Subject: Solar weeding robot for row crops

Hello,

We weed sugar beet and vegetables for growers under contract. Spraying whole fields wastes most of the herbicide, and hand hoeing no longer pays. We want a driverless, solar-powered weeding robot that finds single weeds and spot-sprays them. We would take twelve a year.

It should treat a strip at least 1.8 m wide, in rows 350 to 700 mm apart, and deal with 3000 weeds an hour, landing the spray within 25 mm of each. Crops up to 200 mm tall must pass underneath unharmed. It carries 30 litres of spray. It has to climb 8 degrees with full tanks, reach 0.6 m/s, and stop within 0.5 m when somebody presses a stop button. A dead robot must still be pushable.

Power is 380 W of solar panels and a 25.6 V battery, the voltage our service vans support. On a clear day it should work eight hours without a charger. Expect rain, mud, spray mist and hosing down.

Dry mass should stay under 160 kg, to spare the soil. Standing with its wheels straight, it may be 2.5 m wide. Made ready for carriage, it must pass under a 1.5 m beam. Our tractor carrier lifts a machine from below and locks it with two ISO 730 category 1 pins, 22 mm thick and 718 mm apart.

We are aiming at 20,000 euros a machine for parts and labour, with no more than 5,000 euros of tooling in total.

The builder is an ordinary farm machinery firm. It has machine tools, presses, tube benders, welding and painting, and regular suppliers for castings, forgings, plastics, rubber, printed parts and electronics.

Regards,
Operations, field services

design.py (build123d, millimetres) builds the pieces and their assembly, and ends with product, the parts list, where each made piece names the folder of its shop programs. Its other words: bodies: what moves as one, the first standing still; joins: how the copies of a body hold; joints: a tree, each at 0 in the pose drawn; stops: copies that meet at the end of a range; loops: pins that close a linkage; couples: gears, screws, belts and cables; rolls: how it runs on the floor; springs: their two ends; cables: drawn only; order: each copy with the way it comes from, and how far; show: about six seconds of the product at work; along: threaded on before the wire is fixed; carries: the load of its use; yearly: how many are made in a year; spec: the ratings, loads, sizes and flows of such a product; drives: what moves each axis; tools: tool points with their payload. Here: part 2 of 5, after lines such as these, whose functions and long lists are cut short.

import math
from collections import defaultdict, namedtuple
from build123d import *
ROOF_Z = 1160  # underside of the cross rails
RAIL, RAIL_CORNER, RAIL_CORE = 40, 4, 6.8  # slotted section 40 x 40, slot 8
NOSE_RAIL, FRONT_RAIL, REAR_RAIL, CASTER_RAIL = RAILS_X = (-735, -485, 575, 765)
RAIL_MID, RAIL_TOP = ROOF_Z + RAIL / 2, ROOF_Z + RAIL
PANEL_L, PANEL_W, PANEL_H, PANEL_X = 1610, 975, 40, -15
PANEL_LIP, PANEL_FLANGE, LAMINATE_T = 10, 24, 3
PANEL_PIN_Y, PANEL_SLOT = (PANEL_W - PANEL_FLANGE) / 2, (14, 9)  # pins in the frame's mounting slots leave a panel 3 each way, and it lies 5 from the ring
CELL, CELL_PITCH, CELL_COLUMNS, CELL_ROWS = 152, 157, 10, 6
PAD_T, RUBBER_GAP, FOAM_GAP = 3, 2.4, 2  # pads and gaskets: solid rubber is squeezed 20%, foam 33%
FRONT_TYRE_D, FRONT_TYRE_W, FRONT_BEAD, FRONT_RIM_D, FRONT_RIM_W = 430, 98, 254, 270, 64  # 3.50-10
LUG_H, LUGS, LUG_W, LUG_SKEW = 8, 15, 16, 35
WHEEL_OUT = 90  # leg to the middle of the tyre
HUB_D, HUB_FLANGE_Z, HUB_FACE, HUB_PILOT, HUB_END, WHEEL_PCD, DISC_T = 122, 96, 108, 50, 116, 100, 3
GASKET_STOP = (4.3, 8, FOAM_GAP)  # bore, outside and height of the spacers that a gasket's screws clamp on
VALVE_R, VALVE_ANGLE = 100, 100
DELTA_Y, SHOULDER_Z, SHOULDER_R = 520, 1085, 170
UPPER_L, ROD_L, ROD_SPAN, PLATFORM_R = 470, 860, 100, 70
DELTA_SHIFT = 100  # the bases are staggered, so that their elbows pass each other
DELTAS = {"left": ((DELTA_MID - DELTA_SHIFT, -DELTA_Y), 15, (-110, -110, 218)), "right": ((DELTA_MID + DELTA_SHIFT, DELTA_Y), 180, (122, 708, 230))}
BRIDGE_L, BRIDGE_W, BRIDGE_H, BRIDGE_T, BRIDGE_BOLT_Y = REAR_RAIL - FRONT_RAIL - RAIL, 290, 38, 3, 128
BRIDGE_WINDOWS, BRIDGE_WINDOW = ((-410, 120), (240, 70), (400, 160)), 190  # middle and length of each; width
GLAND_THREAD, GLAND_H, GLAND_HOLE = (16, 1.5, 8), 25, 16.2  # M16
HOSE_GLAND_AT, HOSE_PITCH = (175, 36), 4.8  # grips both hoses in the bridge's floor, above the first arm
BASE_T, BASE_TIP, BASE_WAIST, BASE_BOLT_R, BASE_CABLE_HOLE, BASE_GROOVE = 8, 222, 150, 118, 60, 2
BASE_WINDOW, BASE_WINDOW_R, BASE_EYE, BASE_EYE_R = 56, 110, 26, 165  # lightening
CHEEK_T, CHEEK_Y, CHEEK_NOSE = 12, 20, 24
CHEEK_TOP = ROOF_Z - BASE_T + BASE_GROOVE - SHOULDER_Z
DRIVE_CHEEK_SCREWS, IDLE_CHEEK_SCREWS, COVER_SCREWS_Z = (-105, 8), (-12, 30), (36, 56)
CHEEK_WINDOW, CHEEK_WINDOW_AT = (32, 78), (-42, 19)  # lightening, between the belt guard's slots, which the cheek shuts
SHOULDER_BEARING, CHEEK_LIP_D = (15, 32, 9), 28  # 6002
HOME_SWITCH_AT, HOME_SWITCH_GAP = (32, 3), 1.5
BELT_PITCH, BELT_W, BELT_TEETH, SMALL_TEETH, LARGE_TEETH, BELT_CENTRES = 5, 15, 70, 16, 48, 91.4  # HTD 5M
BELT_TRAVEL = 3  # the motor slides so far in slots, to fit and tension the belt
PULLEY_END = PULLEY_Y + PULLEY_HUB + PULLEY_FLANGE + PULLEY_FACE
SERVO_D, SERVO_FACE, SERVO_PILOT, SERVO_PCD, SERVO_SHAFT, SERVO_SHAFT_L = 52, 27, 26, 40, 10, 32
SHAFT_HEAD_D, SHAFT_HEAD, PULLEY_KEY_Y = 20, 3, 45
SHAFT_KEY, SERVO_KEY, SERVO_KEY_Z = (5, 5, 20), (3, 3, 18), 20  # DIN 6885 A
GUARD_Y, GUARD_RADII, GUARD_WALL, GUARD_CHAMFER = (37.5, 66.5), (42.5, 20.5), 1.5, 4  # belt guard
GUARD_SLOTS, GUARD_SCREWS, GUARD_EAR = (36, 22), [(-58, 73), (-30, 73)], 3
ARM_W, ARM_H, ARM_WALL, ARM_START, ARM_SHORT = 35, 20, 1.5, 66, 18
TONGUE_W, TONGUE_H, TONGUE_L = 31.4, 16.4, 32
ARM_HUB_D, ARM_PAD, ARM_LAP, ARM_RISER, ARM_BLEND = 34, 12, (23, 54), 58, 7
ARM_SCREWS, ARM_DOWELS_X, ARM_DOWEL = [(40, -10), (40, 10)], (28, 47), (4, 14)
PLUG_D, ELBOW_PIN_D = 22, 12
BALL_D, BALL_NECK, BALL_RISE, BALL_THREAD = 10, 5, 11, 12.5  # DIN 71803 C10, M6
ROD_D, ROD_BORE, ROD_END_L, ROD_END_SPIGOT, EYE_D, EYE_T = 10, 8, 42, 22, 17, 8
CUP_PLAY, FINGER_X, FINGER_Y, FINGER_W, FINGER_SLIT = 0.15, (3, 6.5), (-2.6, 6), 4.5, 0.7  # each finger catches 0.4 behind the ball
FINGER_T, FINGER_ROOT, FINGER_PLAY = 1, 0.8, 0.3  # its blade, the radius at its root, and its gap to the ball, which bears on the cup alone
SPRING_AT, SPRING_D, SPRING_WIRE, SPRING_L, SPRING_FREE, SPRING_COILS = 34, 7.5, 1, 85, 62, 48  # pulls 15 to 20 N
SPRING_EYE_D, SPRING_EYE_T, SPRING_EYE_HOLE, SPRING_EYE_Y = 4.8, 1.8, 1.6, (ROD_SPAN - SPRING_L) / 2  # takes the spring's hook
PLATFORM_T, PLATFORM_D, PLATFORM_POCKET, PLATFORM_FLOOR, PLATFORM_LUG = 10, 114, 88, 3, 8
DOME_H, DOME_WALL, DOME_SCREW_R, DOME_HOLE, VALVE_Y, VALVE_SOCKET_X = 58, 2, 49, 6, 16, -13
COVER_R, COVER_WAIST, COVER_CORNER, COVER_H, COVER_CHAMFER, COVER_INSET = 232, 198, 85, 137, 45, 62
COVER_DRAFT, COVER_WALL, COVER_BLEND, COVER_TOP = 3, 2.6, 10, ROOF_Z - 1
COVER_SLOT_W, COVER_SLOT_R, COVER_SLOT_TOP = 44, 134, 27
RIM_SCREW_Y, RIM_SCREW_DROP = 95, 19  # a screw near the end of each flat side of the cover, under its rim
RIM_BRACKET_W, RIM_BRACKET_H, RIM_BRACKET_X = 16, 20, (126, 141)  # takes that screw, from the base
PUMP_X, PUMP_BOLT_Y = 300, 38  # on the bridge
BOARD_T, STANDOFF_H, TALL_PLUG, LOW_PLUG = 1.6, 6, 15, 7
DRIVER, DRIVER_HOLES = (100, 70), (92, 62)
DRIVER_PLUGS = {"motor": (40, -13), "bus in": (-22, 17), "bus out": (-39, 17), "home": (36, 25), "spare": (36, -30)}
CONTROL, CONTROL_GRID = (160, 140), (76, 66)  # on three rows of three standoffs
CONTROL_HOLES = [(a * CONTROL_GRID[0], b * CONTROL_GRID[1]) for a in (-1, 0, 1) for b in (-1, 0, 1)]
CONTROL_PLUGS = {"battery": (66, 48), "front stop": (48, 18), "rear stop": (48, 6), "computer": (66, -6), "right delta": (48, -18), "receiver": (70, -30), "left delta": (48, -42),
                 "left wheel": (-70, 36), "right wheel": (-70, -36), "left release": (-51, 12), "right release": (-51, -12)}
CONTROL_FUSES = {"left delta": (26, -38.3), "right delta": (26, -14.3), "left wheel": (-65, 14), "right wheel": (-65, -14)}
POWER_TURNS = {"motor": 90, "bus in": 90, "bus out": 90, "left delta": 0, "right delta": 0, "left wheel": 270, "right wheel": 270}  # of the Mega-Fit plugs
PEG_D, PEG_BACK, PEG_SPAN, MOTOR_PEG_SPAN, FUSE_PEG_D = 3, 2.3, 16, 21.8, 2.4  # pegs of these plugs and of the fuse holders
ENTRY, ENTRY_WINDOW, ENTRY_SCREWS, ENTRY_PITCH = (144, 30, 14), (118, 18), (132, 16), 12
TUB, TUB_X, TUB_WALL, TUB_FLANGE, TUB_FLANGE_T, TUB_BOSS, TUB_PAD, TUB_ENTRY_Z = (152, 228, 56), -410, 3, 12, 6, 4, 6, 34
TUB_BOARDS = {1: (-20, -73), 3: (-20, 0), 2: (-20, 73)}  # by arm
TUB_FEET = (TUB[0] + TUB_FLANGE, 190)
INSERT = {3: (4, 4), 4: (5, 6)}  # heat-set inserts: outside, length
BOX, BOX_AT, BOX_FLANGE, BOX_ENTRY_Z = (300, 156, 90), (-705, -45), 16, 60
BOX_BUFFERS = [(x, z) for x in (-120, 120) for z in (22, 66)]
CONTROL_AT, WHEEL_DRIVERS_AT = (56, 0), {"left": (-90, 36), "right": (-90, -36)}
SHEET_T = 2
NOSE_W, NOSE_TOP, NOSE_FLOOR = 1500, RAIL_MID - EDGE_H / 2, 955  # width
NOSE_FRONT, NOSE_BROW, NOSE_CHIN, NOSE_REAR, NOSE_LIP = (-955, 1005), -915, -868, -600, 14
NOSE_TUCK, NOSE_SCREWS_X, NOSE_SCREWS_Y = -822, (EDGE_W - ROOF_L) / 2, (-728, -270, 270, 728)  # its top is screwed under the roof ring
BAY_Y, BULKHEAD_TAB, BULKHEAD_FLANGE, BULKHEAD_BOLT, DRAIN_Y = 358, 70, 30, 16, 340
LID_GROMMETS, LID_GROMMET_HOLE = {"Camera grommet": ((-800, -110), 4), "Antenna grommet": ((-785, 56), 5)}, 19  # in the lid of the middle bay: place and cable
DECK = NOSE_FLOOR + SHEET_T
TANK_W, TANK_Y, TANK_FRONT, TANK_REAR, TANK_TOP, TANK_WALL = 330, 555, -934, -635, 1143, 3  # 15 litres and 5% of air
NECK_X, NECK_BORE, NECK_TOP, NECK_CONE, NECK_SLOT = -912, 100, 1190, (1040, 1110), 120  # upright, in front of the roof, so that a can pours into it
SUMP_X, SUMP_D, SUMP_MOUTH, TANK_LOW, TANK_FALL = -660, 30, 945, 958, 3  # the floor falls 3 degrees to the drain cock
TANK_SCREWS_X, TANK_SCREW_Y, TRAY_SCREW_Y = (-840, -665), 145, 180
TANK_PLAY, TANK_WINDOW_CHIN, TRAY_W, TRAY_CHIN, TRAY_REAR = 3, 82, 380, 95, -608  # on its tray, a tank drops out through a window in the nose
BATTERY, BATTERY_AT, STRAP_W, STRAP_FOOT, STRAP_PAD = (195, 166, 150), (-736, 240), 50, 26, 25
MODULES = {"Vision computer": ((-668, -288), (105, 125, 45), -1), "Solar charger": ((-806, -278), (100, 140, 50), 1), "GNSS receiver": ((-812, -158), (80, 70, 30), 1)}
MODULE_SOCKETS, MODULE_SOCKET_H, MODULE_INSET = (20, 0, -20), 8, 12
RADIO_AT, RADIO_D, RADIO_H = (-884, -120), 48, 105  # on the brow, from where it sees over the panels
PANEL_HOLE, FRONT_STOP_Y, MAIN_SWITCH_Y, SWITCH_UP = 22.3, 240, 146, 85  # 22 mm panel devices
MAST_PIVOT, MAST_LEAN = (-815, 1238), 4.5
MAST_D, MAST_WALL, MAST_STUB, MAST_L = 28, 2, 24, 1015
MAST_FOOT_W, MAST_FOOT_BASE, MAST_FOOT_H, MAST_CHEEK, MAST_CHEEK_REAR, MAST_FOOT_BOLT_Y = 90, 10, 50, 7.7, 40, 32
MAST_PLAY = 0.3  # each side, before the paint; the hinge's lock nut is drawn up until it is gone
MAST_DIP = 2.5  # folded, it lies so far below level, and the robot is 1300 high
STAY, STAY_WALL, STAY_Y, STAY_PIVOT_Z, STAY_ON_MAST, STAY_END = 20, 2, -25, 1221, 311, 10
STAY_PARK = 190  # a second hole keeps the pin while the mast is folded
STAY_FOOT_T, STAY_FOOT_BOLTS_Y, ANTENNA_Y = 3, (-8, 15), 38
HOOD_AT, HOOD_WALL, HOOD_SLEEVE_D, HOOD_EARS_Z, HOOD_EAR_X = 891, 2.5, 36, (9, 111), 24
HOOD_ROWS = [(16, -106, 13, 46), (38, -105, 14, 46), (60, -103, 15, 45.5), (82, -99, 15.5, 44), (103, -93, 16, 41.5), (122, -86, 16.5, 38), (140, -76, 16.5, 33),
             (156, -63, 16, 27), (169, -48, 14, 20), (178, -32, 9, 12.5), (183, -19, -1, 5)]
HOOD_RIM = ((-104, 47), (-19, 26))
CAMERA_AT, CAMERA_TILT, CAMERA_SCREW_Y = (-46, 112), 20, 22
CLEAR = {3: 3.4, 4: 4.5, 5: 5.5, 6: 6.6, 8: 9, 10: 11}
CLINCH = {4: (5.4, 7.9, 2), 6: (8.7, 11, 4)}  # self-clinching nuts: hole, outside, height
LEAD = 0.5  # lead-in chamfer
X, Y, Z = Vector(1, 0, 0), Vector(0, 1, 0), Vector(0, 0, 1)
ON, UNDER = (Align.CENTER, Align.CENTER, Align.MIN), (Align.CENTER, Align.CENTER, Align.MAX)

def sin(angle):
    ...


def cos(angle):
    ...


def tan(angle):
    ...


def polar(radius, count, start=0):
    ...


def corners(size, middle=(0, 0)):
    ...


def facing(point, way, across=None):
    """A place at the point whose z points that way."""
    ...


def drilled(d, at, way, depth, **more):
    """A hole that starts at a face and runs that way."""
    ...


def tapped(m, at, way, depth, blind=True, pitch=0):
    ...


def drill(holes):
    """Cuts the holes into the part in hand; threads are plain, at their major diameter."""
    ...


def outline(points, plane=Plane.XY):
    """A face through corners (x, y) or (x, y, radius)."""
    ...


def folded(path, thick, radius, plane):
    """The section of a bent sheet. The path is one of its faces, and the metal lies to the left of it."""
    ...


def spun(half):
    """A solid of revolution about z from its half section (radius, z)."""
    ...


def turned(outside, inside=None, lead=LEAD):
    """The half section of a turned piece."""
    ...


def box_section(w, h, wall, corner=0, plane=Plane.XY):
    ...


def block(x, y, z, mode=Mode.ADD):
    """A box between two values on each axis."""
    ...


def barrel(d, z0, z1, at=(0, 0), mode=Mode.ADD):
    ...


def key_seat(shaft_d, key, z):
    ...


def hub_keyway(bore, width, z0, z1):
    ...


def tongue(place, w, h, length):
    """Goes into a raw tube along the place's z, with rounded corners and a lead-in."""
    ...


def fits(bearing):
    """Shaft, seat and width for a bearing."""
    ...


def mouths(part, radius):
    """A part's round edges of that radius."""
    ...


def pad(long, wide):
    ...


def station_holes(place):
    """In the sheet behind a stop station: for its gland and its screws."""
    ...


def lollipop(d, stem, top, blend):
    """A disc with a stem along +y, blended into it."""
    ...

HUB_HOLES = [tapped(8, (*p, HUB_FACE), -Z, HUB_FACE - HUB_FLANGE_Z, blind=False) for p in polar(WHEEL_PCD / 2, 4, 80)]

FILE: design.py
# ================================================================ delta arms
def make_delta_bridge():
    """A tray between two cross rails. It has the base's bolt holes in both of the settings that the two arms use."""
    bend = 2 * BRIDGE_T
    with BuildPart() as bridge:
        for half, other, plane in ((BRIDGE_W / 2, BRIDGE_L / 2, Plane.YZ), (BRIDGE_L / 2, BRIDGE_W / 2, Plane.XZ)):
            extrude(folded([(-half, BRIDGE_H), (-half, 0), (half, 0), (half, BRIDGE_H)], BRIDGE_T, BRIDGE_T, plane), other - bend - 1, both=True)
        with BuildSketch():
            for x, length in BRIDGE_WINDOWS:
                with Locations((x, 0)):
                    RectangleRounded(length, BRIDGE_WINDOW, 25)
            with Locations((-DELTA_SHIFT, 0)):
                Circle(BASE_CABLE_HOLE / 2)
                for turn in (0, DELTAS["left"][1]):
                    with PolarLocations(BASE_BOLT_R, 3, turn):
                        Circle(CLEAR[6] / 2)
            with Locations((PUMP_X, -PUMP_BOLT_Y), (PUMP_X, PUMP_BOLT_Y), *corners(TUB_FEET, (TUB_X, 0))):
                Circle(CLEAR[4] / 2)
            with Locations(HOSE_GLAND_AT):
                Circle(GLAND_HOLE / 2)
        extrude(amount=BRIDGE_T, mode=Mode.SUBTRACT)
        drill([drilled(CLEAR[8], (x, y, RAIL / 2), (-math.copysign(1, x), 0, 0), BRIDGE_T) for x, y in corners((BRIDGE_L, 2 * BRIDGE_BOLT_Y))])
    return bridge.part


def about(turn, x, y):
    return (x * cos(turn) - y * sin(turn), x * sin(turn) + y * cos(turn))


def three_sided(reach, waist, corner):
    """Corners of a triangle with its tips cut off: the tips lie at reach, the sides at waist."""
    half_tip = (waist - reach * cos(60)) / sin(60)
    return [(*about(turn, reach, side * half_tip), corner) for turn in (0, 120, 240) for side in (-1, 1)]


ARM_TURNS, SIDE_TURNS = (0, 120, 240), (60, 180, 300)
CHEEK_SCREWS = [(x, CHEEK_Y + CHEEK_T / 2) for x in DRIVE_CHEEK_SCREWS] + [(x, -CHEEK_Y - CHEEK_T / 2) for x in IDLE_CHEEK_SCREWS]
DRIVE_CHEEK_TAIL = -BELT_CENTRES - SERVO_D / 2 - 6
BASE_SUNK_HOLES = [drilled(CLEAR[5], (*about(t, SHOULDER_R + x, y), 0), -Z, BASE_T - BASE_GROOVE, sink=11.2) for t in ARM_TURNS for x, y in CHEEK_SCREWS]
BASE_TAPPED_HOLES = ([tapped(6, (*p, -BASE_T), Z, BASE_T, blind=False) for p in polar(BASE_BOLT_R, 3)]
                     + [tapped(4, (*about(t, SHOULDER_R + x, y), -BASE_T), Z, BASE_T, blind=False) for t in ARM_TURNS for x, y in GUARD_SCREWS]
                     + [tapped(4, (*about(t, x, RIM_SCREW_Y), -BASE_T), Z, BASE_T, blind=False) for t in SIDE_TURNS for x in RIM_BRACKET_X])


def base_grooves():
    with BuildSketch(Plane.XY.offset(-BASE_T)) as grooves:
        with PolarLocations(0, 3):
            for side, start in ((1, DRIVE_CHEEK_TAIL), (-1, -CHEEK_NOSE)):
                x0, y0, y1 = SHOULDER_R + start - 5, side * (CHEEK_Y - 0.05), side * (CHEEK_Y + CHEEK_T + 0.05)
                add(outline([(x0, y0, 5), (BASE_TIP + 9, y0), (BASE_TIP + 9, y1), (x0, y1, 5)]))
    return grooves.sketch


def make_delta_base():
    """Its top lies on z = 0. Grooves in its underside take the cheeks of the three shoulders."""
    with BuildPart() as base:
        with BuildSketch():
            add(outline(three_sided(BASE_TIP, BASE_WAIST, 20)))
            Circle(BASE_CABLE_HOLE / 2, mode=Mode.SUBTRACT)
            with PolarLocations(BASE_EYE_R, 3):
                Circle(BASE_EYE / 2, mode=Mode.SUBTRACT)
            with PolarLocations(BASE_WINDOW_R, 3, 60):
                RectangleRounded(BASE_WINDOW, BASE_WINDOW, 12, mode=Mode.SUBTRACT)
        extrude(amount=-BASE_T)
        extrude(base_grooves(), BASE_GROOVE, mode=Mode.SUBTRACT)
        drill(BASE_SUNK_HOLES + BASE_TAPPED_HOLES)
    return base.part


SHAFT_D, CHEEK_SEAT, SHOULDER_BEARING_W = fits(SHOULDER_BEARING)
ALONG_Y = Rot(X=-90)  # lays a round piece's z along y


def bearing_seat(side):
    """The seat of a shoulder bearing, open toward the arm, with a lip behind the outer ring."""
    floor = CHEEK_Y + SHOULDER_BEARING_W
    half = [(0, 0), (CHEEK_SEAT / 2 + LEAD, 0), (CHEEK_SEAT / 2 + LEAD, CHEEK_Y), (CHEEK_SEAT / 2, CHEEK_Y + LEAD), (CHEEK_SEAT / 2, floor), (CHEEK_LIP_D / 2, floor), (CHEEK_LIP_D / 2, 2 * floor), (0, 2 * floor)]
    add(Rot(X=-90 * side) * spun(half), mode=Mode.SUBTRACT)


def cheek_top_holes(places, side):
    return [tapped(5, (x, side * (CHEEK_Y + CHEEK_T / 2), CHEEK_TOP), -Z, 14) for x in places]


SERVO_SCREWS = [(x - BELT_CENTRES, z) for x, z in polar(SERVO_PCD / 2, 4, 45)]
DRIVE_CHEEK_TOP_HOLES = cheek_top_holes(DRIVE_CHEEK_SCREWS, 1)


def tension_slots(width, places=((-BELT_CENTRES, 0),)):
    with BuildSketch(Plane.XZ) as slots:
        with Locations(*places):
            SlotCenterToCenter(BELT_TRAVEL, width)
    return slots.sketch


MOTOR_RECESS, MOTOR_GUIDE = SERVO_D + 1, SERVO_PILOT + 0.1


def make_drive_cheek():
    low = -SERVO_D / 2 - 6
    with BuildPart() as cheek:
        with BuildSketch(Plane.XZ.offset(-CHEEK_Y)):
            add(outline([(CHEEK_NOSE, CHEEK_TOP), (DRIVE_CHEEK_TAIL, CHEEK_TOP), (DRIVE_CHEEK_TAIL, low, 31), (CHEEK_NOSE, low, 31)]))
            with Locations(CHEEK_WINDOW_AT):
                RectangleRounded(*CHEEK_WINDOW, 7, mode=Mode.SUBTRACT)
        extrude(amount=-CHEEK_T)
        bearing_seat(1)
        extrude(tension_slots(MOTOR_RECESS), -SERVO_FACE, mode=Mode.SUBTRACT)
        extrude(tension_slots(MOTOR_GUIDE), -CHEEK_Y - CHEEK_T, mode=Mode.SUBTRACT)
        extrude(tension_slots(CLEAR[4], SERVO_SCREWS), -CHEEK_Y - CHEEK_T, mode=Mode.SUBTRACT)
        drill(DRIVE_CHEEK_TOP_HOLES)
    return cheek.part


GUARD_TOP = CHEEK_TOP - BASE_GROOVE


def guard_body(inset):
    """A pocket round both pulleys that is open at the top; with an inset, the room inside it."""
    big, small = (r - inset for r in GUARD_RADII)
    slant = math.degrees(math.asin((big - small) / BELT_CENTRES))
    low = lambda x: -big / cos(slant) - x * tan(slant)
    left, top = -BELT_CENTRES - small, GUARD_TOP + 10
    with BuildPart() as body:
        side = [(big, top), (left, top), (left, low(left), small), (big, low(big), big)]
        extrude(outline(side, Plane.XZ.offset(-GUARD_Y[0] - inset)), GUARD_Y[1] - GUARD_Y[0] - 2 * inset, dir=Y)
        chamfer(body.faces().sort_by(Axis.Y)[-1].edges().sort_by(Axis.Z)[:-1], GUARD_CHAMFER - 0.6 * inset)
    return body.part


def make_belt_guard():
    """Slides up over the belt and hangs from the base; two slots in its back pass the pulleys' hubs."""
    with BuildPart() as guard:
        add(guard_body(0))
        add(guard_body(GUARD_WALL), mode=Mode.SUBTRACT)
        block((-200, 200), (0, 100), (GUARD_TOP, 200), Mode.SUBTRACT)
        for x, wide in zip((0, -BELT_CENTRES), GUARD_SLOTS):
            with BuildSketch(Plane.XZ.offset(-GUARD_Y[0])):
                with Locations((x, GUARD_TOP / 2)):
                    SlotCenterToCenter(GUARD_TOP, wide, rotation=90)
            extrude(amount=-GUARD_WALL, mode=Mode.SUBTRACT)
        (x0, y), (x1, _) = GUARD_SCREWS
        extrude(outline([(x0 - 6, GUARD_Y[1]), (x1 + 6, GUARD_Y[1]), (x1 + 6, y + 6, 5), (x0 - 6, y + 6, 5)], Plane.XY.offset(GUARD_TOP)), -GUARD_EAR)
        drill([drilled(CLEAR[4], (*p, GUARD_TOP), -Z, GUARD_EAR) for p in GUARD_SCREWS])
    return guard.part


def cover_inside(z):
    """How far out from a shoulder the cover's inner face lies, z above it."""
    return COVER_R - SHOULDER_R - COVER_WALL / cos(COVER_DRAFT) - (COVER_TOP - SHOULDER_Z - z) * tan(COVER_DRAFT)


COVER_SCREW_WAY = Vector(cos(COVER_DRAFT), 0, -sin(COVER_DRAFT))
COVER_SCREWS = [Vector(cover_inside(z), -CHEEK_Y - CHEEK_T / 2, z) for z in COVER_SCREWS_Z]
IDLE_CHEEK_HOLES = [tapped(8, (HOME_SWITCH_AT[0], -CHEEK_Y, HOME_SWITCH_AT[1]), -Y, CHEEK_T, blind=False, pitch=1)]
IDLE_CHEEK_EDGE_HOLES = cheek_top_holes(IDLE_CHEEK_SCREWS, -1) + [tapped(4, p, -COVER_SCREW_WAY, 10) for p in COVER_SCREWS]


def make_idle_cheek():
    with BuildPart() as cheek:
        with BuildSketch(Plane.XZ.offset(CHEEK_Y)):
            add(outline([(cover_inside(CHEEK_TOP), CHEEK_TOP), (-CHEEK_NOSE, CHEEK_TOP), (-CHEEK_NOSE, -CHEEK_NOSE, 23), (20, -CHEEK_NOSE, 20), (cover_inside(4), 4, 12)]))
            add(outline([(-14, 24, 7), (34, 24, 7), (34, 44, 7), (-14, 44, 7)]), mode=Mode.SUBTRACT)
        extrude(amount=CHEEK_T)
        bearing_seat(-1)
        drill(IDLE_CHEEK_HOLES + IDLE_CHEEK_EDGE_HOLES)
    return cheek.part


SHAFT_START, SHAFT_END = -CHEEK_Y - SHOULDER_BEARING_W, PULLEY_END - 0.5
SHAFT_OUTSIDE = [(SHAFT_HEAD_D, SHAFT_START - SHAFT_HEAD, SHAFT_START), (SHAFT_D, SHAFT_START, SHAFT_END)]
SHAFT_HOLES = [tapped(6, (0, 0, SHAFT_END), -Z, 14)]
SHAFT_KEYS_Z = (0, PULLEY_KEY_Y)


def make_shoulder_shaft():
    with BuildPart() as shaft:
        revolve(turned(SHAFT_OUTSIDE), Axis.Z)
        drill(SHAFT_HOLES)
        for z in SHAFT_KEYS_Z:
            extrude(key_seat(SHAFT_D, SHAFT_KEY, z), SHAFT_KEY[1], mode=Mode.SUBTRACT)
    return shaft.part


def arm_tongue(shoulder):
    """Along +x, for the upper arm's tube."""
    return tongue(facing((shoulder, 0, 0), X, Z), TONGUE_W, TONGUE_H, TONGUE_L)


# Hub and root lie about the shoulder's axis z, with the arm along +x and its underside toward +y.
ARM_JOINT = ARM_PAD - ARM_H / 2
ARM_HUB_BORE = [drilled(SHAFT_D, (0, 0, CHEEK_Y), -Z, 2 * CHEEK_Y, ream=True)]
ARM_HUB_HOLES = ([tapped(5, (x, ARM_JOINT, z), -Y, ARM_PAD, blind=False) for x, z in ARM_SCREWS]
                 + [drilled(ARM_DOWEL[0], (x, ARM_JOINT, 0), -Y, ARM_PAD, ream=True) for x in ARM_DOWELS_X])
ARM_ROOT_HOLES = ([drilled(CLEAR[5], (x, ARM_H / 2, z), -Y, ARM_H - ARM_PAD) for x, z in ARM_SCREWS]
                  + [drilled(ARM_DOWEL[0], (x, ARM_H / 2, 0), -Y, ARM_H - ARM_PAD, ream=True) for x in ARM_DOWELS_X])


def make_arm_hub():
    """Its pad ends inside the cover, which passes it at any angle."""
    with BuildPart() as hub:
        with BuildSketch() as side:
            Circle(ARM_HUB_D / 2)
            add(outline([(0, -ARM_H / 2), (ARM_LAP[1], -ARM_H / 2, 1), (ARM_LAP[1], ARM_JOINT, 3), (0, ARM_JOINT)]))
            fillet(side.vertices().filter_by(lambda v: abs(math.hypot(v.X, v.Y) - ARM_HUB_D / 2) < 1e-3 and v.X > 1), ARM_BLEND)
        extrude(amount=ARM_W / 2, both=True)
        barrel(SHAFT_HEAD_D + 3, -CHEEK_Y, CHEEK_Y)  # bosses that bear on the inner rings
        drill(ARM_HUB_BORE + ARM_HUB_HOLES)
        chamfer(mouths(hub, SHAFT_D / 2), LEAD)
        hub_keyway(SHAFT_D, SHAFT_KEY[0], -CHEEK_Y, CHEEK_Y)
    return hub.part


def make_arm_root():
    """Bonded into the tube on the bench. Its lap is thinner than the hub's pad, and bends first in a strike."""
    side = [(ARM_LAP[0], ARM_H / 2, 1), (ARM_LAP[0], ARM_JOINT, 1), (ARM_RISER, ARM_JOINT, ARM_BLEND), (ARM_RISER, -ARM_H / 2, 1), (ARM_START, -ARM_H / 2), (ARM_START, ARM_H / 2)]
    with BuildPart() as root:
        extrude(outline(side), ARM_W / 2, both=True)
        add(arm_tongue(ARM_START))
        drill(ARM_ROOT_HOLES)
    return root.part


def make_upper_arm():
    with BuildPart() as arm:
        extrude(box_section(ARM_W, ARM_H, ARM_WALL, plane=Plane.YZ.offset(ARM_START)), UPPER_L - ARM_SHORT - ARM_START)
    return arm.part


PLUG_BORE = [drilled(ELBOW_PIN_D, (0, 0, ARM_W / 2), -Z, ARM_W, ream=True)]


def make_elbow_plug():
    with BuildPart() as plug:
        extrude(Rot(Z=-90) * lollipop(PLUG_D, ARM_H, ARM_SHORT, ARM_BLEND), ARM_W / 2, both=True)
        add(arm_tongue(ARM_SHORT))
        drill(PLUG_BORE)
        chamfer(mouths(plug, ELBOW_PIN_D / 2), LEAD)
    return plug.part


STUD_SPAN = ROD_SPAN - 2 * BALL_RISE
ELBOW_PIN_OUTSIDE = [(ELBOW_PIN_D - 0.06, -STUD_SPAN / 2, STUD_SPAN / 2)]
ELBOW_PIN_HOLES = [tapped(6, (0, 0, side * STUD_SPAN / 2), -side * Z, BALL_THREAD + 1.5) for side in (-1, 1)]


def make_elbow_pin():
    with BuildPart() as pin:
        revolve(turned(ELBOW_PIN_OUTSIDE), Axis.Z)
        drill(ELBOW_PIN_HOLES)
    return pin.part


def make_rod_end():
    """The ball's centre is the origin, the rod lies along +z, and the cup is open toward -y."""
    (inner, back), (barb, root), face = FINGER_X, FINGER_Y, FINGER_X[1] - FINGER_T
    with BuildPart() as finger:
        extrude(outline([(inner, barb), (back, barb), (back, root, FINGER_ROOT), (back + FINGER_T, root), (back, root + FINGER_T),
                         (face - FINGER_T, root), (face, root, FINGER_ROOT), (face, 0), (inner, 0)]), FINGER_W / 2, both=True)
        Sphere(BALL_D / 2 + FINGER_PLAY, rotation=(90, 0, 0), mode=Mode.SUBTRACT)
    with BuildPart() as end:
        with BuildSketch(Plane((0, EYE_T / 2, EYE_D / 4), X, Z)):
            Circle(EYE_T / 2 - 0.5)
        with BuildSketch(Plane.XY.offset(24)):
            Circle(ROD_D / 2)
        loft()
        tip, r = ROD_END_L + ROD_END_SPIGOT, ROD_BORE / 2 - 0.1
        add(spun([(0, 24), (ROD_D / 2, 24), (ROD_D / 2, ROD_END_L), (r, ROD_END_L), (r, tip - 1), (r - 1, tip), (0, tip)]))
        with BuildSketch(Plane.YZ):
            with Locations((-SPRING_EYE_Y / 2, SPRING_AT)):
                SlotCenterToCenter(SPRING_EYE_Y, SPRING_EYE_D)
            with Locations((-SPRING_EYE_Y, SPRING_AT)):
                Circle(SPRING_EYE_HOLE / 2, mode=Mode.SUBTRACT)
        extrude(amount=SPRING_EYE_T / 2, both=True)
        add(ALONG_Y * spun([(0, 0), (EYE_D / 2, 0), (EYE_D / 2, EYE_T, 3), (0, EYE_T)]))
        for side in (-1, 1):  # two springy fingers that snap over the ball
            block((side * FINGER_X[0], side * EYE_D), FINGER_Y, (-FINGER_W / 2 - FINGER_SLIT, FINGER_W / 2 + FINGER_SLIT), Mode.SUBTRACT)
            add(Rot(Y=90 - 90 * side) * finger.part)
        Sphere(BALL_D / 2 + CUP_PLAY, rotation=(90, 0, 0), mode=Mode.SUBTRACT)
    return end.part


def make_cross_spring():
    with BuildPart() as spring:
        barrel(SPRING_D, 0, SPRING_L)
        barrel(SPRING_D - 2 * SPRING_WIRE, 0, SPRING_L, mode=Mode.SUBTRACT)
    return spring.part


DOME_SCREWS = polar(DOME_SCREW_R, 3, 60)
PLATFORM_HOLES = ([drilled(3.2, (*p, PLATFORM_T / 2), -Z, PLATFORM_T) for p in DOME_SCREWS]
                  + [drilled(8.5, (0, side * VALVE_Y, PLATFORM_FLOOR - PLATFORM_T / 2), -Z, PLATFORM_FLOOR) for side in (-1, 1)])
PLATFORM_STUD_HOLES = [tapped(6, (*about(t, PLATFORM_R, side * STUD_SPAN / 2), 0), about(t, 0, -side), BALL_THREAD + 1.5) for t in ARM_TURNS for side in (-1, 1)]


def make_platform():
    with BuildPart() as platform:
        with BuildSketch() as plan:
            Circle(PLATFORM_D / 2)
            with PolarLocations(0, 3):
                add(outline([(0, -STUD_SPAN / 2), (PLATFORM_R + PLATFORM_LUG, -STUD_SPAN / 2, 2), (PLATFORM_R + PLATFORM_LUG, STUD_SPAN / 2, 2), (0, STUD_SPAN / 2)]))
            fillet(plan.vertices().filter_by(lambda v: abs(math.hypot(v.X, v.Y) - PLATFORM_D / 2) < 1e-3 and abs(v.Y) > 1), 7)
        extrude(amount=PLATFORM_T / 2, both=True)
        barrel(PLATFORM_POCKET, PLATFORM_FLOOR - PLATFORM_T / 2, PLATFORM_T, mode=Mode.SUBTRACT)
        drill(PLATFORM_HOLES + PLATFORM_STUD_HOLES)
    return platform.part


DOME_HOLES = [(x, side * VALVE_Y) for x in (0, VALVE_SOCKET_X) for side in (-1, 1)]  # hoses and leads


def make_valve_dome():
    def crown(inset):
        return spun([(0, 0), (PLATFORM_D / 2 - inset, 0), (PLATFORM_D / 2 - 8 - inset, DOME_H - inset, 36 - inset), (0, DOME_H - inset)])

    with BuildPart() as dome:
        add(crown(0))
        add(crown(DOME_WALL), mode=Mode.SUBTRACT)
        for p in DOME_SCREWS:
            barrel(10, 0, 16, p)
            barrel(2.3, 0, 13, p, Mode.SUBTRACT)
        for p in DOME_HOLES:
            barrel(DOME_HOLE, DOME_H / 2, DOME_H, p, Mode.SUBTRACT)
    return dome.part


def cover_body(inset=0, rise=0):
    """The bowl as a solid, its rim on z = 0; with an inset, the room inside it."""
    side = (COVER_H - COVER_CHAMFER) * tan(COVER_DRAFT)
    out = lambda slope: inset * math.hypot(1, slope)
    slope = COVER_INSET / COVER_CHAMFER
    knee = COVER_CHAMFER - COVER_H + (out(slope) - out(tan(COVER_DRAFT))) / (slope - tan(COVER_DRAFT))
    wall = lambda z: COVER_CORNER + z * tan(COVER_DRAFT) - out(tan(COVER_DRAFT))
    floor = COVER_CORNER - side - COVER_INSET + inset * slope - out(slope)
    half = [(0, rise), (0, inset - COVER_H), (floor, inset - COVER_H, COVER_BLEND - inset), (wall(knee), knee, COVER_BLEND - inset), (wall(rise), rise)]
    core = [Vector(*p[:2]) for p in three_sided(COVER_R - COVER_CORNER, COVER_WAIST - COVER_CORNER, 0)]
    with BuildPart() as bowl:
        extrude(outline([(p.X, p.Y) for p in core], Plane.XY.offset(rise)), inset - COVER_H - rise)
        for k, (a, b) in enumerate(zip(core, core[1:] + core[:1])):
            section = Pos(a) * Rot(Z=60 * k) * outline(half, Plane.XZ)
            extrude(section, (b - a).length, dir=b - a)
            revolve(Pos(b - a) * section, Axis(b, Z), 60)
    return bowl.part


COVER_SLOT = [(COVER_SLOT_R, -COVER_SLOT_W / 2, 11), (COVER_R + 30, -COVER_SLOT_W / 2), (COVER_R + 30, COVER_SLOT_W / 2), (COVER_SLOT_R, COVER_SLOT_W / 2, 11)]
COVER_SLOT_Z = SHOULDER_Z + COVER_SLOT_TOP - COVER_TOP
RIM_SCREW = Vector(COVER_WAIST - RIM_SCREW_DROP * tan(COVER_DRAFT), RIM_SCREW_Y, -RIM_SCREW_DROP)
COVER_SEATS = ([(t, p + COVER_SCREW_WAY * COVER_WALL + Vector(SHOULDER_R, 0, SHOULDER_Z - COVER_TOP)) for t in ARM_TURNS for p in COVER_SCREWS]
               + [(t, RIM_SCREW) for t in SIDE_TURNS])
COVER_HOLES = [drilled(CLEAR[4], (*about(t, p.X, p.Y), p.Z), (*about(t, -COVER_SCREW_WAY.X, 0), -COVER_SCREW_WAY.Z), COVER_WALL) for t, p in COVER_SEATS]
RIM_BRACKET_TOP, RIM_NUT = ROOF_Z - BASE_T - COVER_TOP, RIM_SCREW - COVER_SCREW_WAY * (COVER_WALL + SHEET_T)


def make_rim_bracket():
    """Drawn in the cover's axes; its tab leans with the cover's wall."""
    wall = lambda z: (COVER_WAIST - COVER_WALL / cos(COVER_DRAFT) + z * tan(COVER_DRAFT), z)
    path = [wall(RIM_BRACKET_TOP - RIM_BRACKET_H), wall(RIM_BRACKET_TOP), (RIM_BRACKET_X[0] - RIM_BRACKET_W / 2, RIM_BRACKET_TOP)]
    with BuildPart() as bracket:
        extrude(folded(path, SHEET_T, SHEET_T, Plane.XZ.offset(-RIM_SCREW_Y)), RIM_BRACKET_W / 2, both=True)
        drill([drilled(CLINCH[4][0], RIM_NUT, COVER_SCREW_WAY, SHEET_T)] + [drilled(CLEAR[4], (x, RIM_SCREW_Y, RIM_BRACKET_TOP), -Z, SHEET_T) for x in RIM_BRACKET_X])
    return bracket.part


def make_delta_cover():
    """With the three arms unbolted from their hubs, it comes off downward and bares belts and motors."""
    with BuildPart() as cover:
        add(cover_body())
        add(cover_body(COVER_WALL, 1), mode=Mode.SUBTRACT)
        with BuildSketch(Plane.XY.offset(COVER_SLOT_Z)):
            with PolarLocations(0, 3):
                add(outline(COVER_SLOT))
        extrude(amount=-COVER_H, mode=Mode.SUBTRACT)
        drill(COVER_HOLES)
    return cover.part


# ================================================================ boards and their sealed boxes
def board(size, holes, plugs, fuses=()):
    with BuildPart() as bare:
        with BuildSketch():
            Rectangle(*size)
            with Locations(*holes):
                Circle(1.6, mode=Mode.SUBTRACT)
            for name in [name for name in plugs if name in POWER_TURNS]:
                with Locations(Pos(*plugs[name]) * Rot(Z=POWER_TURNS[name]) * Pos(0, -PEG_BACK)), GridLocations(MOTOR_PEG_SPAN if name == "motor" else PEG_SPAN, 0, 2, 1):
                    Circle(PEG_D / 2, mode=Mode.SUBTRACT)
            for at in fuses:
                with Locations(at):
                    Circle(FUSE_PEG_D / 2, mode=Mode.SUBTRACT)
        extrude(amount=BOARD_T)
    return bare.part


def make_driver_board():
    return board(DRIVER, corners(DRIVER_HOLES), DRIVER_PLUGS)


def make_control_board():
    return board(CONTROL, CONTROL_HOLES, CONTROL_PLUGS, CONTROL_FUSES.values())


def lid_plan(size, screws, hole):
    with BuildSketch() as plan:
        RectangleRounded(*size, 4)
        with Locations(*screws):
            Circle(hole / 2, mode=Mode.SUBTRACT)
    return plan.sketch


def frame(size, screws, hole, opening, thick):
    """A flat lid; with an opening, a rim or a gasket."""
    with BuildPart() as flat:
        with BuildSketch():
            add(lid_plan(size, screws, hole))
            if opening:
                RectangleRounded(*opening, 2, mode=Mode.SUBTRACT)
        extrude(amount=thick)
    return flat.part


def entry_window(place):
    """The window behind a cable entry that sits at that place."""
    with BuildSketch(Plane(place)) as window:
        RectangleRounded(*ENTRY_WINDOW, 2)
    return window.sketch


TUB_LID, TUB_ROOM = ([side + 2 * by for side in TUB[:2]] for by in (TUB_FLANGE, -TUB_WALL))
TUB_LID_SCREWS = [(a * (TUB[0] + TUB_FLANGE) / 2, b * (TUB[1] + TUB_FLANGE) / 2) for a, b in [(a, b) for a in (-1, 1) for b in (-1, -1 / 3, 1 / 3, 1)] + [(0, -1), (0, 1)]]
TUB_BOSSES = [p for at in TUB_BOARDS.values() for p in corners(DRIVER_HOLES, at)]
TUB_BOARDS_Z = TUB_WALL + TUB_BOSS

TUB_ENTRY = facing((TUB[0] / 2 + TUB_PAD, 0, TUB_ENTRY_Z), X, Y)


def make_driver_box():
    """No screw hole goes through to the inside."""
    a, high = TUB[0] / 2, TUB[2]
    with BuildPart() as tub:
        with BuildSketch():
            RectangleRounded(*TUB[:2], 2 + TUB_WALL)
            with Locations(*corners(TUB_FEET)):
                RectangleRounded(TUB_FLANGE + 2, 16, 1)
        extrude(amount=TUB_FLANGE_T + 2)
        with BuildSketch():
            RectangleRounded(*TUB[:2], 2 + TUB_WALL)
        extrude(amount=high)
        extrude(Pos(0, 0, high) * lid_plan(TUB_LID, TUB_LID_SCREWS, INSERT[4][0]), -TUB_FLANGE_T)
        block((a, a + TUB_PAD), (-ENTRY[0] / 2, ENTRY[0] / 2), (TUB_ENTRY_Z - ENTRY[1] / 2, high))
        with BuildSketch(Plane.XY.offset(TUB_WALL)):
            RectangleRounded(*TUB_ROOM, 2)
        extrude(amount=high, mode=Mode.SUBTRACT)
        extrude(entry_window(TUB_ENTRY), -TUB_PAD - TUB_WALL, mode=Mode.SUBTRACT)
        for p in TUB_BOSSES:
            barrel(8, TUB_WALL, TUB_BOARDS_Z, p)
            barrel(INSERT[3][0], TUB_BOARDS_Z - INSERT[3][1] - 1, TUB_BOARDS_Z, p, Mode.SUBTRACT)
        drill([drilled(INSERT[4][0], (*p, 0), Z, TUB_FLANGE_T + 2) for p in corners(TUB_FEET)])
        drill([drilled(INSERT[4][0], (*p, high), -Z, TUB_FLANGE_T + 1) for p in TUB_LID_SCREWS])
        with BuildSketch(Plane(TUB_ENTRY)):
            with Locations(*corners(ENTRY_SCREWS)):
                Circle(INSERT[4][0] / 2)
        extrude(amount=-INSERT[4][1] - 1, mode=Mode.SUBTRACT)
    return tub.part


def make_driver_lid():
    return frame(TUB_LID, TUB_LID_SCREWS, CLEAR[4], None, SHEET_T)


def make_driver_gasket():
    return frame(TUB_LID, TUB_LID_SCREWS, GASKET_STOP[1], TUB_ROOM, PAD_T)


LID, BOX_ROOM = ([side + 2 * by for side in BOX[:2]] for by in (BOX_FLANGE, -SHEET_T))
LID_SCREWS = [(a * (LID[0] / 2 - 7), b * (LID[1] / 2 - 7)) for a, b in [(a, b) for a in (-1, -1 / 3, 1 / 3, 1) for b in (-1, 1)] + [(-1, 0), (1, 0)]]
BOX_STANDOFFS = [(CONTROL_AT[0] + x, CONTROL_AT[1] + y) for x, y in CONTROL_HOLES] + [p for at in WHEEL_DRIVERS_AT.values() for p in corners(DRIVER_HOLES, at)]
BOX_WALL_H = BOX[2] - SHEET_T
BOX_ENTRY = facing((BOX[0] / 2, 0, BOX_ENTRY_Z), X, Y)


def make_electronics_box():
    """Back, top and bottom. Two end walls and a rim are welded to it all round."""
    b = BOX[1] / 2
    with BuildPart() as box:
        extrude(folded([(-b, BOX_WALL_H), (-b, 0), (b, 0), (b, BOX_WALL_H)], SHEET_T, SHEET_T, Plane.YZ), BOX[0] / 2, both=True)
        drill([drilled(4.2, (*p, 0), Z, SHEET_T) for p in BOX_STANDOFFS] + [drilled(CLINCH[6][0], (x, -b, z), Y, SHEET_T) for x, z in BOX_BUFFERS])
    return box.part


def make_box_end():
    """Its outer face is x = 0."""
    b = BOX_ROOM[1] / 2
    with BuildPart() as wall:
        extrude(outline([(-b, BOX_WALL_H), (-b, SHEET_T, SHEET_T), (b, SHEET_T, SHEET_T), (b, BOX_WALL_H)], Plane.YZ), -SHEET_T)
    return wall.part


def make_box_entry_wall():
    with BuildPart() as wall:
        add(make_box_end())
        extrude(entry_window(Pos(-BOX[0] / 2, 0, 0) * BOX_ENTRY), -SHEET_T, mode=Mode.SUBTRACT)
        drill([drilled(CLINCH[4][0], (0, y, z), -X, SHEET_T) for y, z in corners(ENTRY_SCREWS, (0, BOX_ENTRY_Z))])
    return wall.part


def make_box_rim():
    return frame(LID, LID_SCREWS, CLINCH[4][0], BOX_ROOM, SHEET_T)


def make_box_lid():
    return frame(LID, LID_SCREWS, CLEAR[4], None, SHEET_T)


def make_lid_gasket():
    return frame(LID, LID_SCREWS, GASKET_STOP[1], BOX_ROOM, PAD_T)


# ================================================================ nose (in the robot's x and z)
NOSE_PATH = [(NOSE_TUCK, NOSE_TOP), (NOSE_BROW, NOSE_TOP), NOSE_FRONT, (NOSE_CHIN, NOSE_FLOOR), (NOSE_REAR - SHEET_T, NOSE_FLOOR), (NOSE_REAR - SHEET_T, NOSE_FLOOR - NOSE_LIP)]
FACE_UP = (Vector(NOSE_BROW, 0, NOSE_TOP) - Vector(NOSE_FRONT[0], 0, NOSE_FRONT[1])).normalized()
FACE_OUT = FACE_UP.cross(Y)
CHIN_UP = (Vector(NOSE_FRONT) - Vector(NOSE_CHIN, NOSE_FLOOR)).normalized()
STRAP_BOLTS = [(BATTERY_AT[0] + side * (BATTERY[0] / 2 + STRAP_FOOT - 9), BATTERY_AT[1]) for side in (-1, 1)]
BUFFER_FEET = [(BOX_AT[0] + z, BOX_AT[1] + x) for x, z in BOX_BUFFERS]
TANK_SCREWS, TRAY_SCREWS = ([(x, side * y) for x in TANK_SCREWS_X for side in (-1, 1)] for y in (TANK_SCREW_Y, TRAY_SCREW_Y))


def on_face(y):
    return Vector(NOSE_FRONT[0], y, NOSE_FRONT[1]) + FACE_UP * SWITCH_UP


FRONT_STATION = facing(on_face(FRONT_STOP_Y), FACE_OUT, Y)


def on_chin(along, out=0):
    return tuple(Vector(NOSE_CHIN, NOSE_FLOOR) + CHIN_UP * along + Z.cross(CHIN_UP) * out)[:2]


def module_screws(name):
    at, size, _ = MODULES[name]
    return corners([side - 2 * MODULE_INSET for side in size[:2]], at)


def nose_fold():
    with BuildPart() as sheet:
        extrude(folded(NOSE_PATH, SHEET_T, SHEET_T, Plane.XZ), NOSE_W / 2, both=True)
    return sheet.part


def make_nose_shell():
    floor = ([(CLINCH[6][0], x, side * TANK_Y + y) for side in (-1, 1) for x, y in TRAY_SCREWS] + [(CLEAR[6], *p) for p in STRAP_BOLTS + BUFFER_FEET]
             + [(CLEAR[4], *p) for name in MODULES for p in module_screws(name)]
             + [(18, NOSE_RAIL, side * y) for y in (DRAIN_Y, BAY_Y + BULKHEAD_BOLT) for side in (-1, 1)])  # drains, and the driver's way to the hanging bolts
    rear = TANK_REAR + TANK_PLAY
    window = [(rear, NOSE_FLOOR - 10), (rear, NOSE_FLOOR + 40), on_chin(TANK_WINDOW_CHIN, -10), on_chin(TANK_WINDOW_CHIN, 10), on_chin(0, 12)]
    with BuildPart() as shell:
        add(nose_fold())
        for y in (-TANK_Y, TANK_Y):
            extrude(outline(window, Plane.XZ.offset(-y)), TANK_W / 2 + TANK_PLAY, both=True, mode=Mode.SUBTRACT)
            block((NOSE_FRONT[0] - 1, NOSE_TUCK + 1), (y - NECK_SLOT / 2, y + NECK_SLOT / 2), (NOSE_FLOOR, NOSE_TOP + 1), Mode.SUBTRACT)  # the neck's way; the level of the spray shows through it
        drill([drilled(d, (x, y, NOSE_FLOOR), Z, SHEET_T) for d, x, y in floor])
        drill([drilled(CLINCH[6][0], (NOSE_SCREWS_X, y, NOSE_TOP), -Z, SHEET_T) for y in NOSE_SCREWS_Y] + [drilled(PANEL_HOLE, (*RADIO_AT, NOSE_TOP), -Z, SHEET_T)])
        drill(station_holes(FRONT_STATION) + [drilled(PANEL_HOLE, on_face(MAIN_SWITCH_Y), -FACE_OUT, SHEET_T)])
    return shell.part


LIP_TOP = NOSE_TOP - SHEET_T + NOSE_LIP


def make_bay_lid():
    """Carries the nose's top on over battery and electronics. Its lip turns the rain sideways, into the tanks' open bays."""
    under = NOSE_TOP - SHEET_T
    with BuildPart() as lid:
        extrude(folded([(NOSE_TUCK, under), (NOSE_REAR, under), (NOSE_REAR, LIP_TOP)], SHEET_T, SHEET_T, Plane.XZ), BAY_Y + SHEET_T, both=True)
        with BuildSketch(Plane.XY.offset(under)):
            with Locations(*[(NOSE_RAIL, side * (BAY_Y + SHEET_T)) for side in (-1, 1)]):  # notches for the bulkheads' tabs
                Rectangle(BULKHEAD_TAB + 0.5, 2 * SHEET_T + 0.5)
            with Locations(*[at for at, _ in LID_GROMMETS.values()]):
                Circle(LID_GROMMET_HOLE / 2)
        extrude(amount=SHEET_T, mode=Mode.SUBTRACT)
    return lid.part


def make_tank_tray():
    """Carries a tank, and laps over its window from below."""
    with BuildPart() as tray:
        extrude(folded([(TRAY_REAR, NOSE_FLOOR), (NOSE_CHIN, NOSE_FLOOR), on_chin(TRAY_CHIN)], SHEET_T, SHEET_T, Plane.XZ), TRAY_W / 2, both=True)
        drill([drilled(CLEAR[6], (*p, NOSE_FLOOR), -Z, SHEET_T) for p in TANK_SCREWS + TRAY_SCREWS] + [drilled(SUMP_D + 4, (SUMP_X, 0, NOSE_FLOOR), -Z, SHEET_T)])
    return tray.part


def nose_room(inset):
    """Brow, front and chin of the nose, so far inside its outer face."""
    at = [Vector(*p) for p in NOSE_PATH]
    ways = [(b - a).normalized() for a, b in zip(at, at[1:])]
    inner = [p + Z.cross(a + b) * inset / (1 + a.dot(b)) for p, a, b in zip(at[1:4], ways, ways[1:])]
    return [(p.X, p.Y) for p in inner]


def bulkhead(side):
    """A wall across the nose. Its flange, toward that side, hangs it from a cross rail."""
    rear, top = NOSE_REAR - 3 * SHEET_T, NOSE_TOP - SHEET_T
    with BuildPart() as wall:
        extrude(outline([(*p, 2 * SHEET_T) for p in nose_room(SHEET_T)] + [(rear, DECK), (rear, top, 8)], Plane.XZ), -SHEET_T)
        tab = folded([(BULKHEAD_FLANGE, ROOF_Z), (0, ROOF_Z), (0, top)], SHEET_T, SHEET_T, Plane.YZ.offset(NOSE_RAIL))
        extrude(tab, BULKHEAD_TAB / 2, both=True)
        drill([drilled(CLEAR[8], (NOSE_RAIL, BULKHEAD_BOLT, ROOF_Z), -Z, SHEET_T)])
        if side < 0:
            mirror(about=Plane.XZ, mode=Mode.REPLACE)
    return wall.part


def make_right_bulkhead():
    return bulkhead(1)


def make_left_bulkhead():
    return bulkhead(-1)


STRAP_H = BATTERY[2] + FOAM_GAP


def make_battery_pad():
    return pad(STRAP_PAD, STRAP_W)


def make_battery_strap():
    half, side, foot = BATTERY[0] / 2 + 0.2, BATTERY[1] / 2 + 0.2, BATTERY[0] / 2 + STRAP_FOOT
    with BuildPart() as strap:
        extrude(folded([(-foot, 0), (-half, 0), (-half, STRAP_H), (half, STRAP_H), (half, 0), (foot, 0)], SHEET_T, SHEET_T, Plane.XZ), STRAP_W / 2, both=True)
        extrude(folded([(-side, STRAP_H - STRAP_FOOT), (-side, STRAP_H), (side, STRAP_H), (side, STRAP_H - STRAP_FOOT)], SHEET_T, SHEET_T, Plane.YZ), STRAP_W / 2, both=True)
        drill([drilled(CLINCH[6][0], (x - BATTERY_AT[0], 0, 0), Z, SHEET_T) for x, _ in STRAP_BOLTS])
    return strap.part


# ================================================================ mast
MAST_PLACE = Pos(MAST_PIVOT[0], 0, MAST_PIVOT[1]) * Rot(Y=-MAST_LEAN)
STAY_PIVOT = Vector(FRONT_RAIL, STAY_Y, STAY_PIVOT_Z)
STAY_REACH = (MAST_PLACE * Pos(0, STAY_Y, STAY_ON_MAST)).position - STAY_PIVOT
STAY_L, STAY_RISE = STAY_REACH.length, math.degrees(math.atan2(STAY_REACH.Z, -STAY_REACH.X))
MAST_HOLES = [drilled(6.2, (0, -MAST_D / 2, z), Y, MAST_D) for z in (0, STAY_ON_MAST)]
# The hinge screw's head lies inside the stay, clear of the folded mast.
STAY_HOLES = [drilled(6.2, (-x, -STAY / 2, 0), Y, STAY) for x in (STAY_L, STAY_PARK)] + [drilled(6.2, (0, -STAY / 2, 0), Y, STAY_WALL), drilled(11, (0, STAY / 2, 0), -Y, STAY_WALL)]


def make_mast():
    with BuildPart() as mast:
        barrel(MAST_D, -MAST_STUB, MAST_L)
        barrel(MAST_D - 2 * MAST_WALL, -MAST_STUB, MAST_L, mode=Mode.SUBTRACT)
        drill(MAST_HOLES)
    return mast.part


def make_stay():
    with BuildPart() as stay:
        extrude(box_section(STAY, STAY, STAY_WALL, plane=Plane.YZ.offset(STAY_END)), -STAY_L - 2 * STAY_END)
        drill(STAY_HOLES)
    return stay.part


MAST_FORK, MAST_PIVOT_H = MAST_D / 2 + MAST_PLAY, MAST_PIVOT[1] - RAIL_TOP
MAST_REST = MAST_PIVOT_H - MAST_D / 2 / cos(MAST_DIP) - MAST_CHEEK_REAR * tan(MAST_DIP)
MAST_RAIL_X = NOSE_RAIL - MAST_PIVOT[0]
MAST_FOOT_HOLES = [drilled(CLEAR[8], (MAST_RAIL_X, side * MAST_FOOT_BOLT_Y, MAST_FOOT_BASE), -Z, MAST_FOOT_BASE) for side in (-1, 1)]
MAST_FOOT_PIN_HOLE = [drilled(6.1, (0, -MAST_FORK - MAST_CHEEK, MAST_PIVOT_H), Y, 2 * (MAST_FORK + MAST_CHEEK))]


def make_mast_foot():
    """On the first cross rail, with the pivot above its origin. The wall behind the mast stops it upright, and its top carries it folded."""
    front, rear, half = -9, MAST_RAIL_X + RAIL / 2, MAST_FORK + MAST_CHEEK
    stop = MAST_D / 2 * cos(MAST_LEAN) + MAST_STUB * sin(MAST_LEAN)
    with BuildPart() as foot:
        plan = [(front, -half, 2), (MAST_CHEEK_REAR + 4, -half, 9), (rear - 36, -MAST_FOOT_W / 2, 8), (rear, -MAST_FOOT_W / 2, 8)]
        extrude(outline(plan + [(x, -y, r) for x, y, r in plan[::-1]]), MAST_FOOT_BASE)
        extrude(outline([(x, y, 2) for x, y in ((front, -half), (MAST_CHEEK_REAR, -half), (MAST_CHEEK_REAR, half), (front, half))]), MAST_FOOT_H)
        block((front, rear), (-MAST_FORK, MAST_FORK), (MAST_REST, MAST_FOOT_H), Mode.SUBTRACT)
        extrude(outline([(2 * front, -MAST_FORK), (stop, -MAST_FORK, 9), (stop, MAST_FORK, 9), (2 * front, MAST_FORK)]), MAST_FOOT_H, mode=Mode.SUBTRACT)
        drill(MAST_FOOT_HOLES + MAST_FOOT_PIN_HOLE)
    return foot.part


STAY_FOOT_Y = STAY_Y - STAY / 2 - 1.6  # beside a nylon washer


def make_stay_foot():
    high = STAY_PIVOT_Z - RAIL_TOP
    with BuildPart() as foot:
        back = STAY_FOOT_Y - STAY_FOOT_T
        extrude(folded([(back, high + 12), (back, 0), (STAY_FOOT_BOLTS_Y[1] + 12, 0)], STAY_FOOT_T, STAY_FOOT_T, Plane.YZ), RAIL / 2, both=True)
        extrude(outline([(-RAIL / 2, -1), (RAIL / 2, -1), (RAIL / 2, high + 12, 12), (-RAIL / 2, high + 12, 12)], Plane.XZ), 2 * RAIL, both=True, mode=Mode.INTERSECT)
        drill([drilled(6.2, (0, back, high), Y, STAY_FOOT_T)] + [drilled(CLEAR[8], (0, y, 0), Z, STAY_FOOT_T) for y in STAY_FOOT_BOLTS_Y])
    return foot.part


CAMERA_PLACE = Pos(CAMERA_AT[0], 0, CAMERA_AT[1]) * Rot(Y=CAMERA_TILT)  # the camera looks along its -z


def hood_body(inset):
    with BuildPart() as body:
        for k, (z, front, back, half) in enumerate(HOOD_ROWS):
            with BuildSketch(Plane.XY.offset(z - inset * (k / (len(HOOD_ROWS) - 1)) ** 3)):
                with Locations(((front + back) / 2, 0)):
                    Ellipse((back - front) / 2 - inset, half - inset)
        loft()
    return body.part


def make_camera_hood():
    """Clamps on the top of the mast, which is its z axis, and is open below for the camera's view."""
    (x0, z0), (x1, z1) = HOOD_RIM
    seat = MAST_L - HOOD_AT
    with BuildPart() as hood:
        add(hood_body(0))
        add(hood_body(HOOD_WALL), mode=Mode.SUBTRACT)
        add((CAMERA_PLACE * Box(30, 120, 10, align=ON, mode=Mode.PRIVATE)) & hood_body(HOOD_WALL / 2))  # the camera's shelf
        rim = [(-130, z0 + (-130 - x0) * (z1 - z0) / (x1 - x0)), (x1, z1), (30, z1), (30, 0), (-130, 0)]
        extrude(outline(rim, Plane.XZ), 60, both=True, mode=Mode.SUBTRACT)
        barrel(HOOD_SLEEVE_D, 0, seat + 4)
        for z in HOOD_EARS_Z:
            extrude(outline([(10, z - 7), (HOOD_EAR_X + 7, z - 7, 6), (HOOD_EAR_X + 7, z + 7, 6), (10, z + 7)], Plane.XZ), 8, both=True)
        add(spun([(0, 0), (MAST_D / 2 + 1, 0), (MAST_D / 2, 1), (MAST_D / 2, seat), (MAST_D / 2 - 3, seat), (MAST_D / 2 - 3, seat + 5), (0, seat + 5)]), mode=Mode.SUBTRACT)
        block((0, 40), (-1, 1), (0, seat - 2), Mode.SUBTRACT)  # the clamp's slit
        drill([drilled(CLEAR[4], (HOOD_EAR_X, -8, z), Y, 16) for z in HOOD_EARS_Z] + [drilled(5, (-12, -30, 168), Y, 60)])  # clamp screws, vents
        with Locations(CAMERA_PLACE):
            Cylinder(7, 24, mode=Mode.SUBTRACT)
            with Locations((0, -CAMERA_SCREW_Y), (0, CAMERA_SCREW_Y)):
                Cylinder(1.15, 18, mode=Mode.SUBTRACT)
    return hood.part


# ================================================================ bought units
def make_panel_frame():
    with BuildPart() as frame:
        Box(PANEL_L, PANEL_W, PANEL_H, align=ON)
        for inset, z in ((PANEL_FLANGE, (0, 2)), (1.6, (2, PANEL_H - 1.5)), (PANEL_LIP, (PANEL_H - 1.5, PANEL_H))):
            block((inset - PANEL_L / 2, PANEL_L / 2 - inset), (inset - PANEL_W / 2, PANEL_W / 2 - inset), z, Mode.SUBTRACT)
        with BuildSketch():
            with Locations(*[(CASTER_RAIL - PANEL_X, side * PANEL_PIN_Y) for side in (-1, 1)]):
                SlotOverall(*PANEL_SLOT)
        extrude(amount=2, mode=Mode.SUBTRACT)
    return frame.part


def make_panel_laminate():
    with BuildPart() as laminate:
        with Locations((0, 0, PANEL_H - 1.5)):
            Box(PANEL_L - 3.2, PANEL_W - 3.2, LAMINATE_T, align=UNDER)
    return laminate.part


def make_panel_cells():
    with BuildPart() as cells:
        with BuildSketch(Plane.XY.offset(PANEL_H - 1.5)):
            with GridLocations(CELL_PITCH, CELL_PITCH, CELL_COLUMNS, CELL_ROWS):
                Rectangle(CELL, CELL)
        extrude(amount=0.4)
    return cells.part


JUNCTION = (-620, 0, PANEL_H - 1.5 - LAMINATE_T)


def make_junction_box():
    with BuildPart() as box:
        with Locations(JUNCTION):
            Box(90, 110, 20, align=UNDER)
        fillet(box.edges().filter_by(Axis.Z), 8)
    return box.part


def tyre_section(d, w, bead, rim_d, rim_w, inset=0):
    top, half, flange = d / 2 - inset, w / 2 - inset, rim_w / 2 - inset
    side = [(bead / 2 + inset, flange), (rim_d / 2 + 1, flange), (rim_d / 2 + 16, half, 14), (top, half, w * 0.36 - inset)]
    return outline(side + [(p[0], -p[1], *p[2:]) for p in side[::-1]], Plane.XZ)


def make_front_tyre():
    sizes = (FRONT_BEAD, FRONT_RIM_D, FRONT_RIM_W)
    with BuildPart() as lug:
        revolve(Rot(Z=-25) * tyre_section(FRONT_TYRE_D, FRONT_TYRE_W, *sizes), Axis.Z, 50)
        with Locations(Location((FRONT_TYRE_D / 2, 0, FRONT_TYRE_W / 4), (LUG_SKEW, 0, 0))):
            Box(76, LUG_W, FRONT_TYRE_W * 0.72, mode=Mode.INTERSECT)
    with BuildPart() as tyre:
        revolve(tyre_section(FRONT_TYRE_D - 2 * LUG_H, FRONT_TYRE_W - 4, *sizes), Axis.Z)
        pair = [lug.part, Rot(Z=180 / LUGS) * mirror(lug.part, Plane.XY, mode=Mode.PRIVATE)]
        add([Rot(Z=360 * (k + 0.25) / LUGS) * one for k in range(LUGS) for one in pair])
        revolve(tyre_section(FRONT_TYRE_D - 2 * LUG_H, FRONT_TYRE_W - 4, *sizes, inset=6), Axis.Z, mode=Mode.SUBTRACT)
    return tyre.part


def make_front_rim():
    bead, lip, half, face = FRONT_BEAD / 2, FRONT_RIM_D / 2, FRONT_RIM_W / 2, HUB_FACE - WHEEL_OUT
    section = [(HUB_PILOT / 2, face), (108, face), (114, face + 7), (bead - 2, face + 7), (bead - 2, -half - 2), (lip, -half - 2), (lip, -half), (bead, -half), (bead, half), (lip, half),
               (lip, half + 3), (bead - 3, half + 3), (bead - 5, face + 7 + DISC_T), (113, face + 7 + DISC_T), (107, face + DISC_T), (HUB_PILOT / 2, face + DISC_T)]
    with BuildPart() as rim:
        add(spun(section))
        drill([drilled(CLEAR[8], (h.at.X, h.at.Y, face), Z, DISC_T) for h in HUB_HOLES] + [drilled(8, (*polar(VALVE_R, 1, VALVE_ANGLE)[0], face), Z, DISC_T)])
    return rim.part


def make_tyre_valve():
    face = HUB_FACE - WHEEL_OUT
    with BuildPart() as valve:
        add(spun([(0, face - 4), (7, face - 4), (7, face), (4, face), (4, face + DISC_T), (6, face + DISC_T), (4, face + 14), (4.5, face + 14), (4.5, face + 24), (0, face + 24)]))
    return valve.part
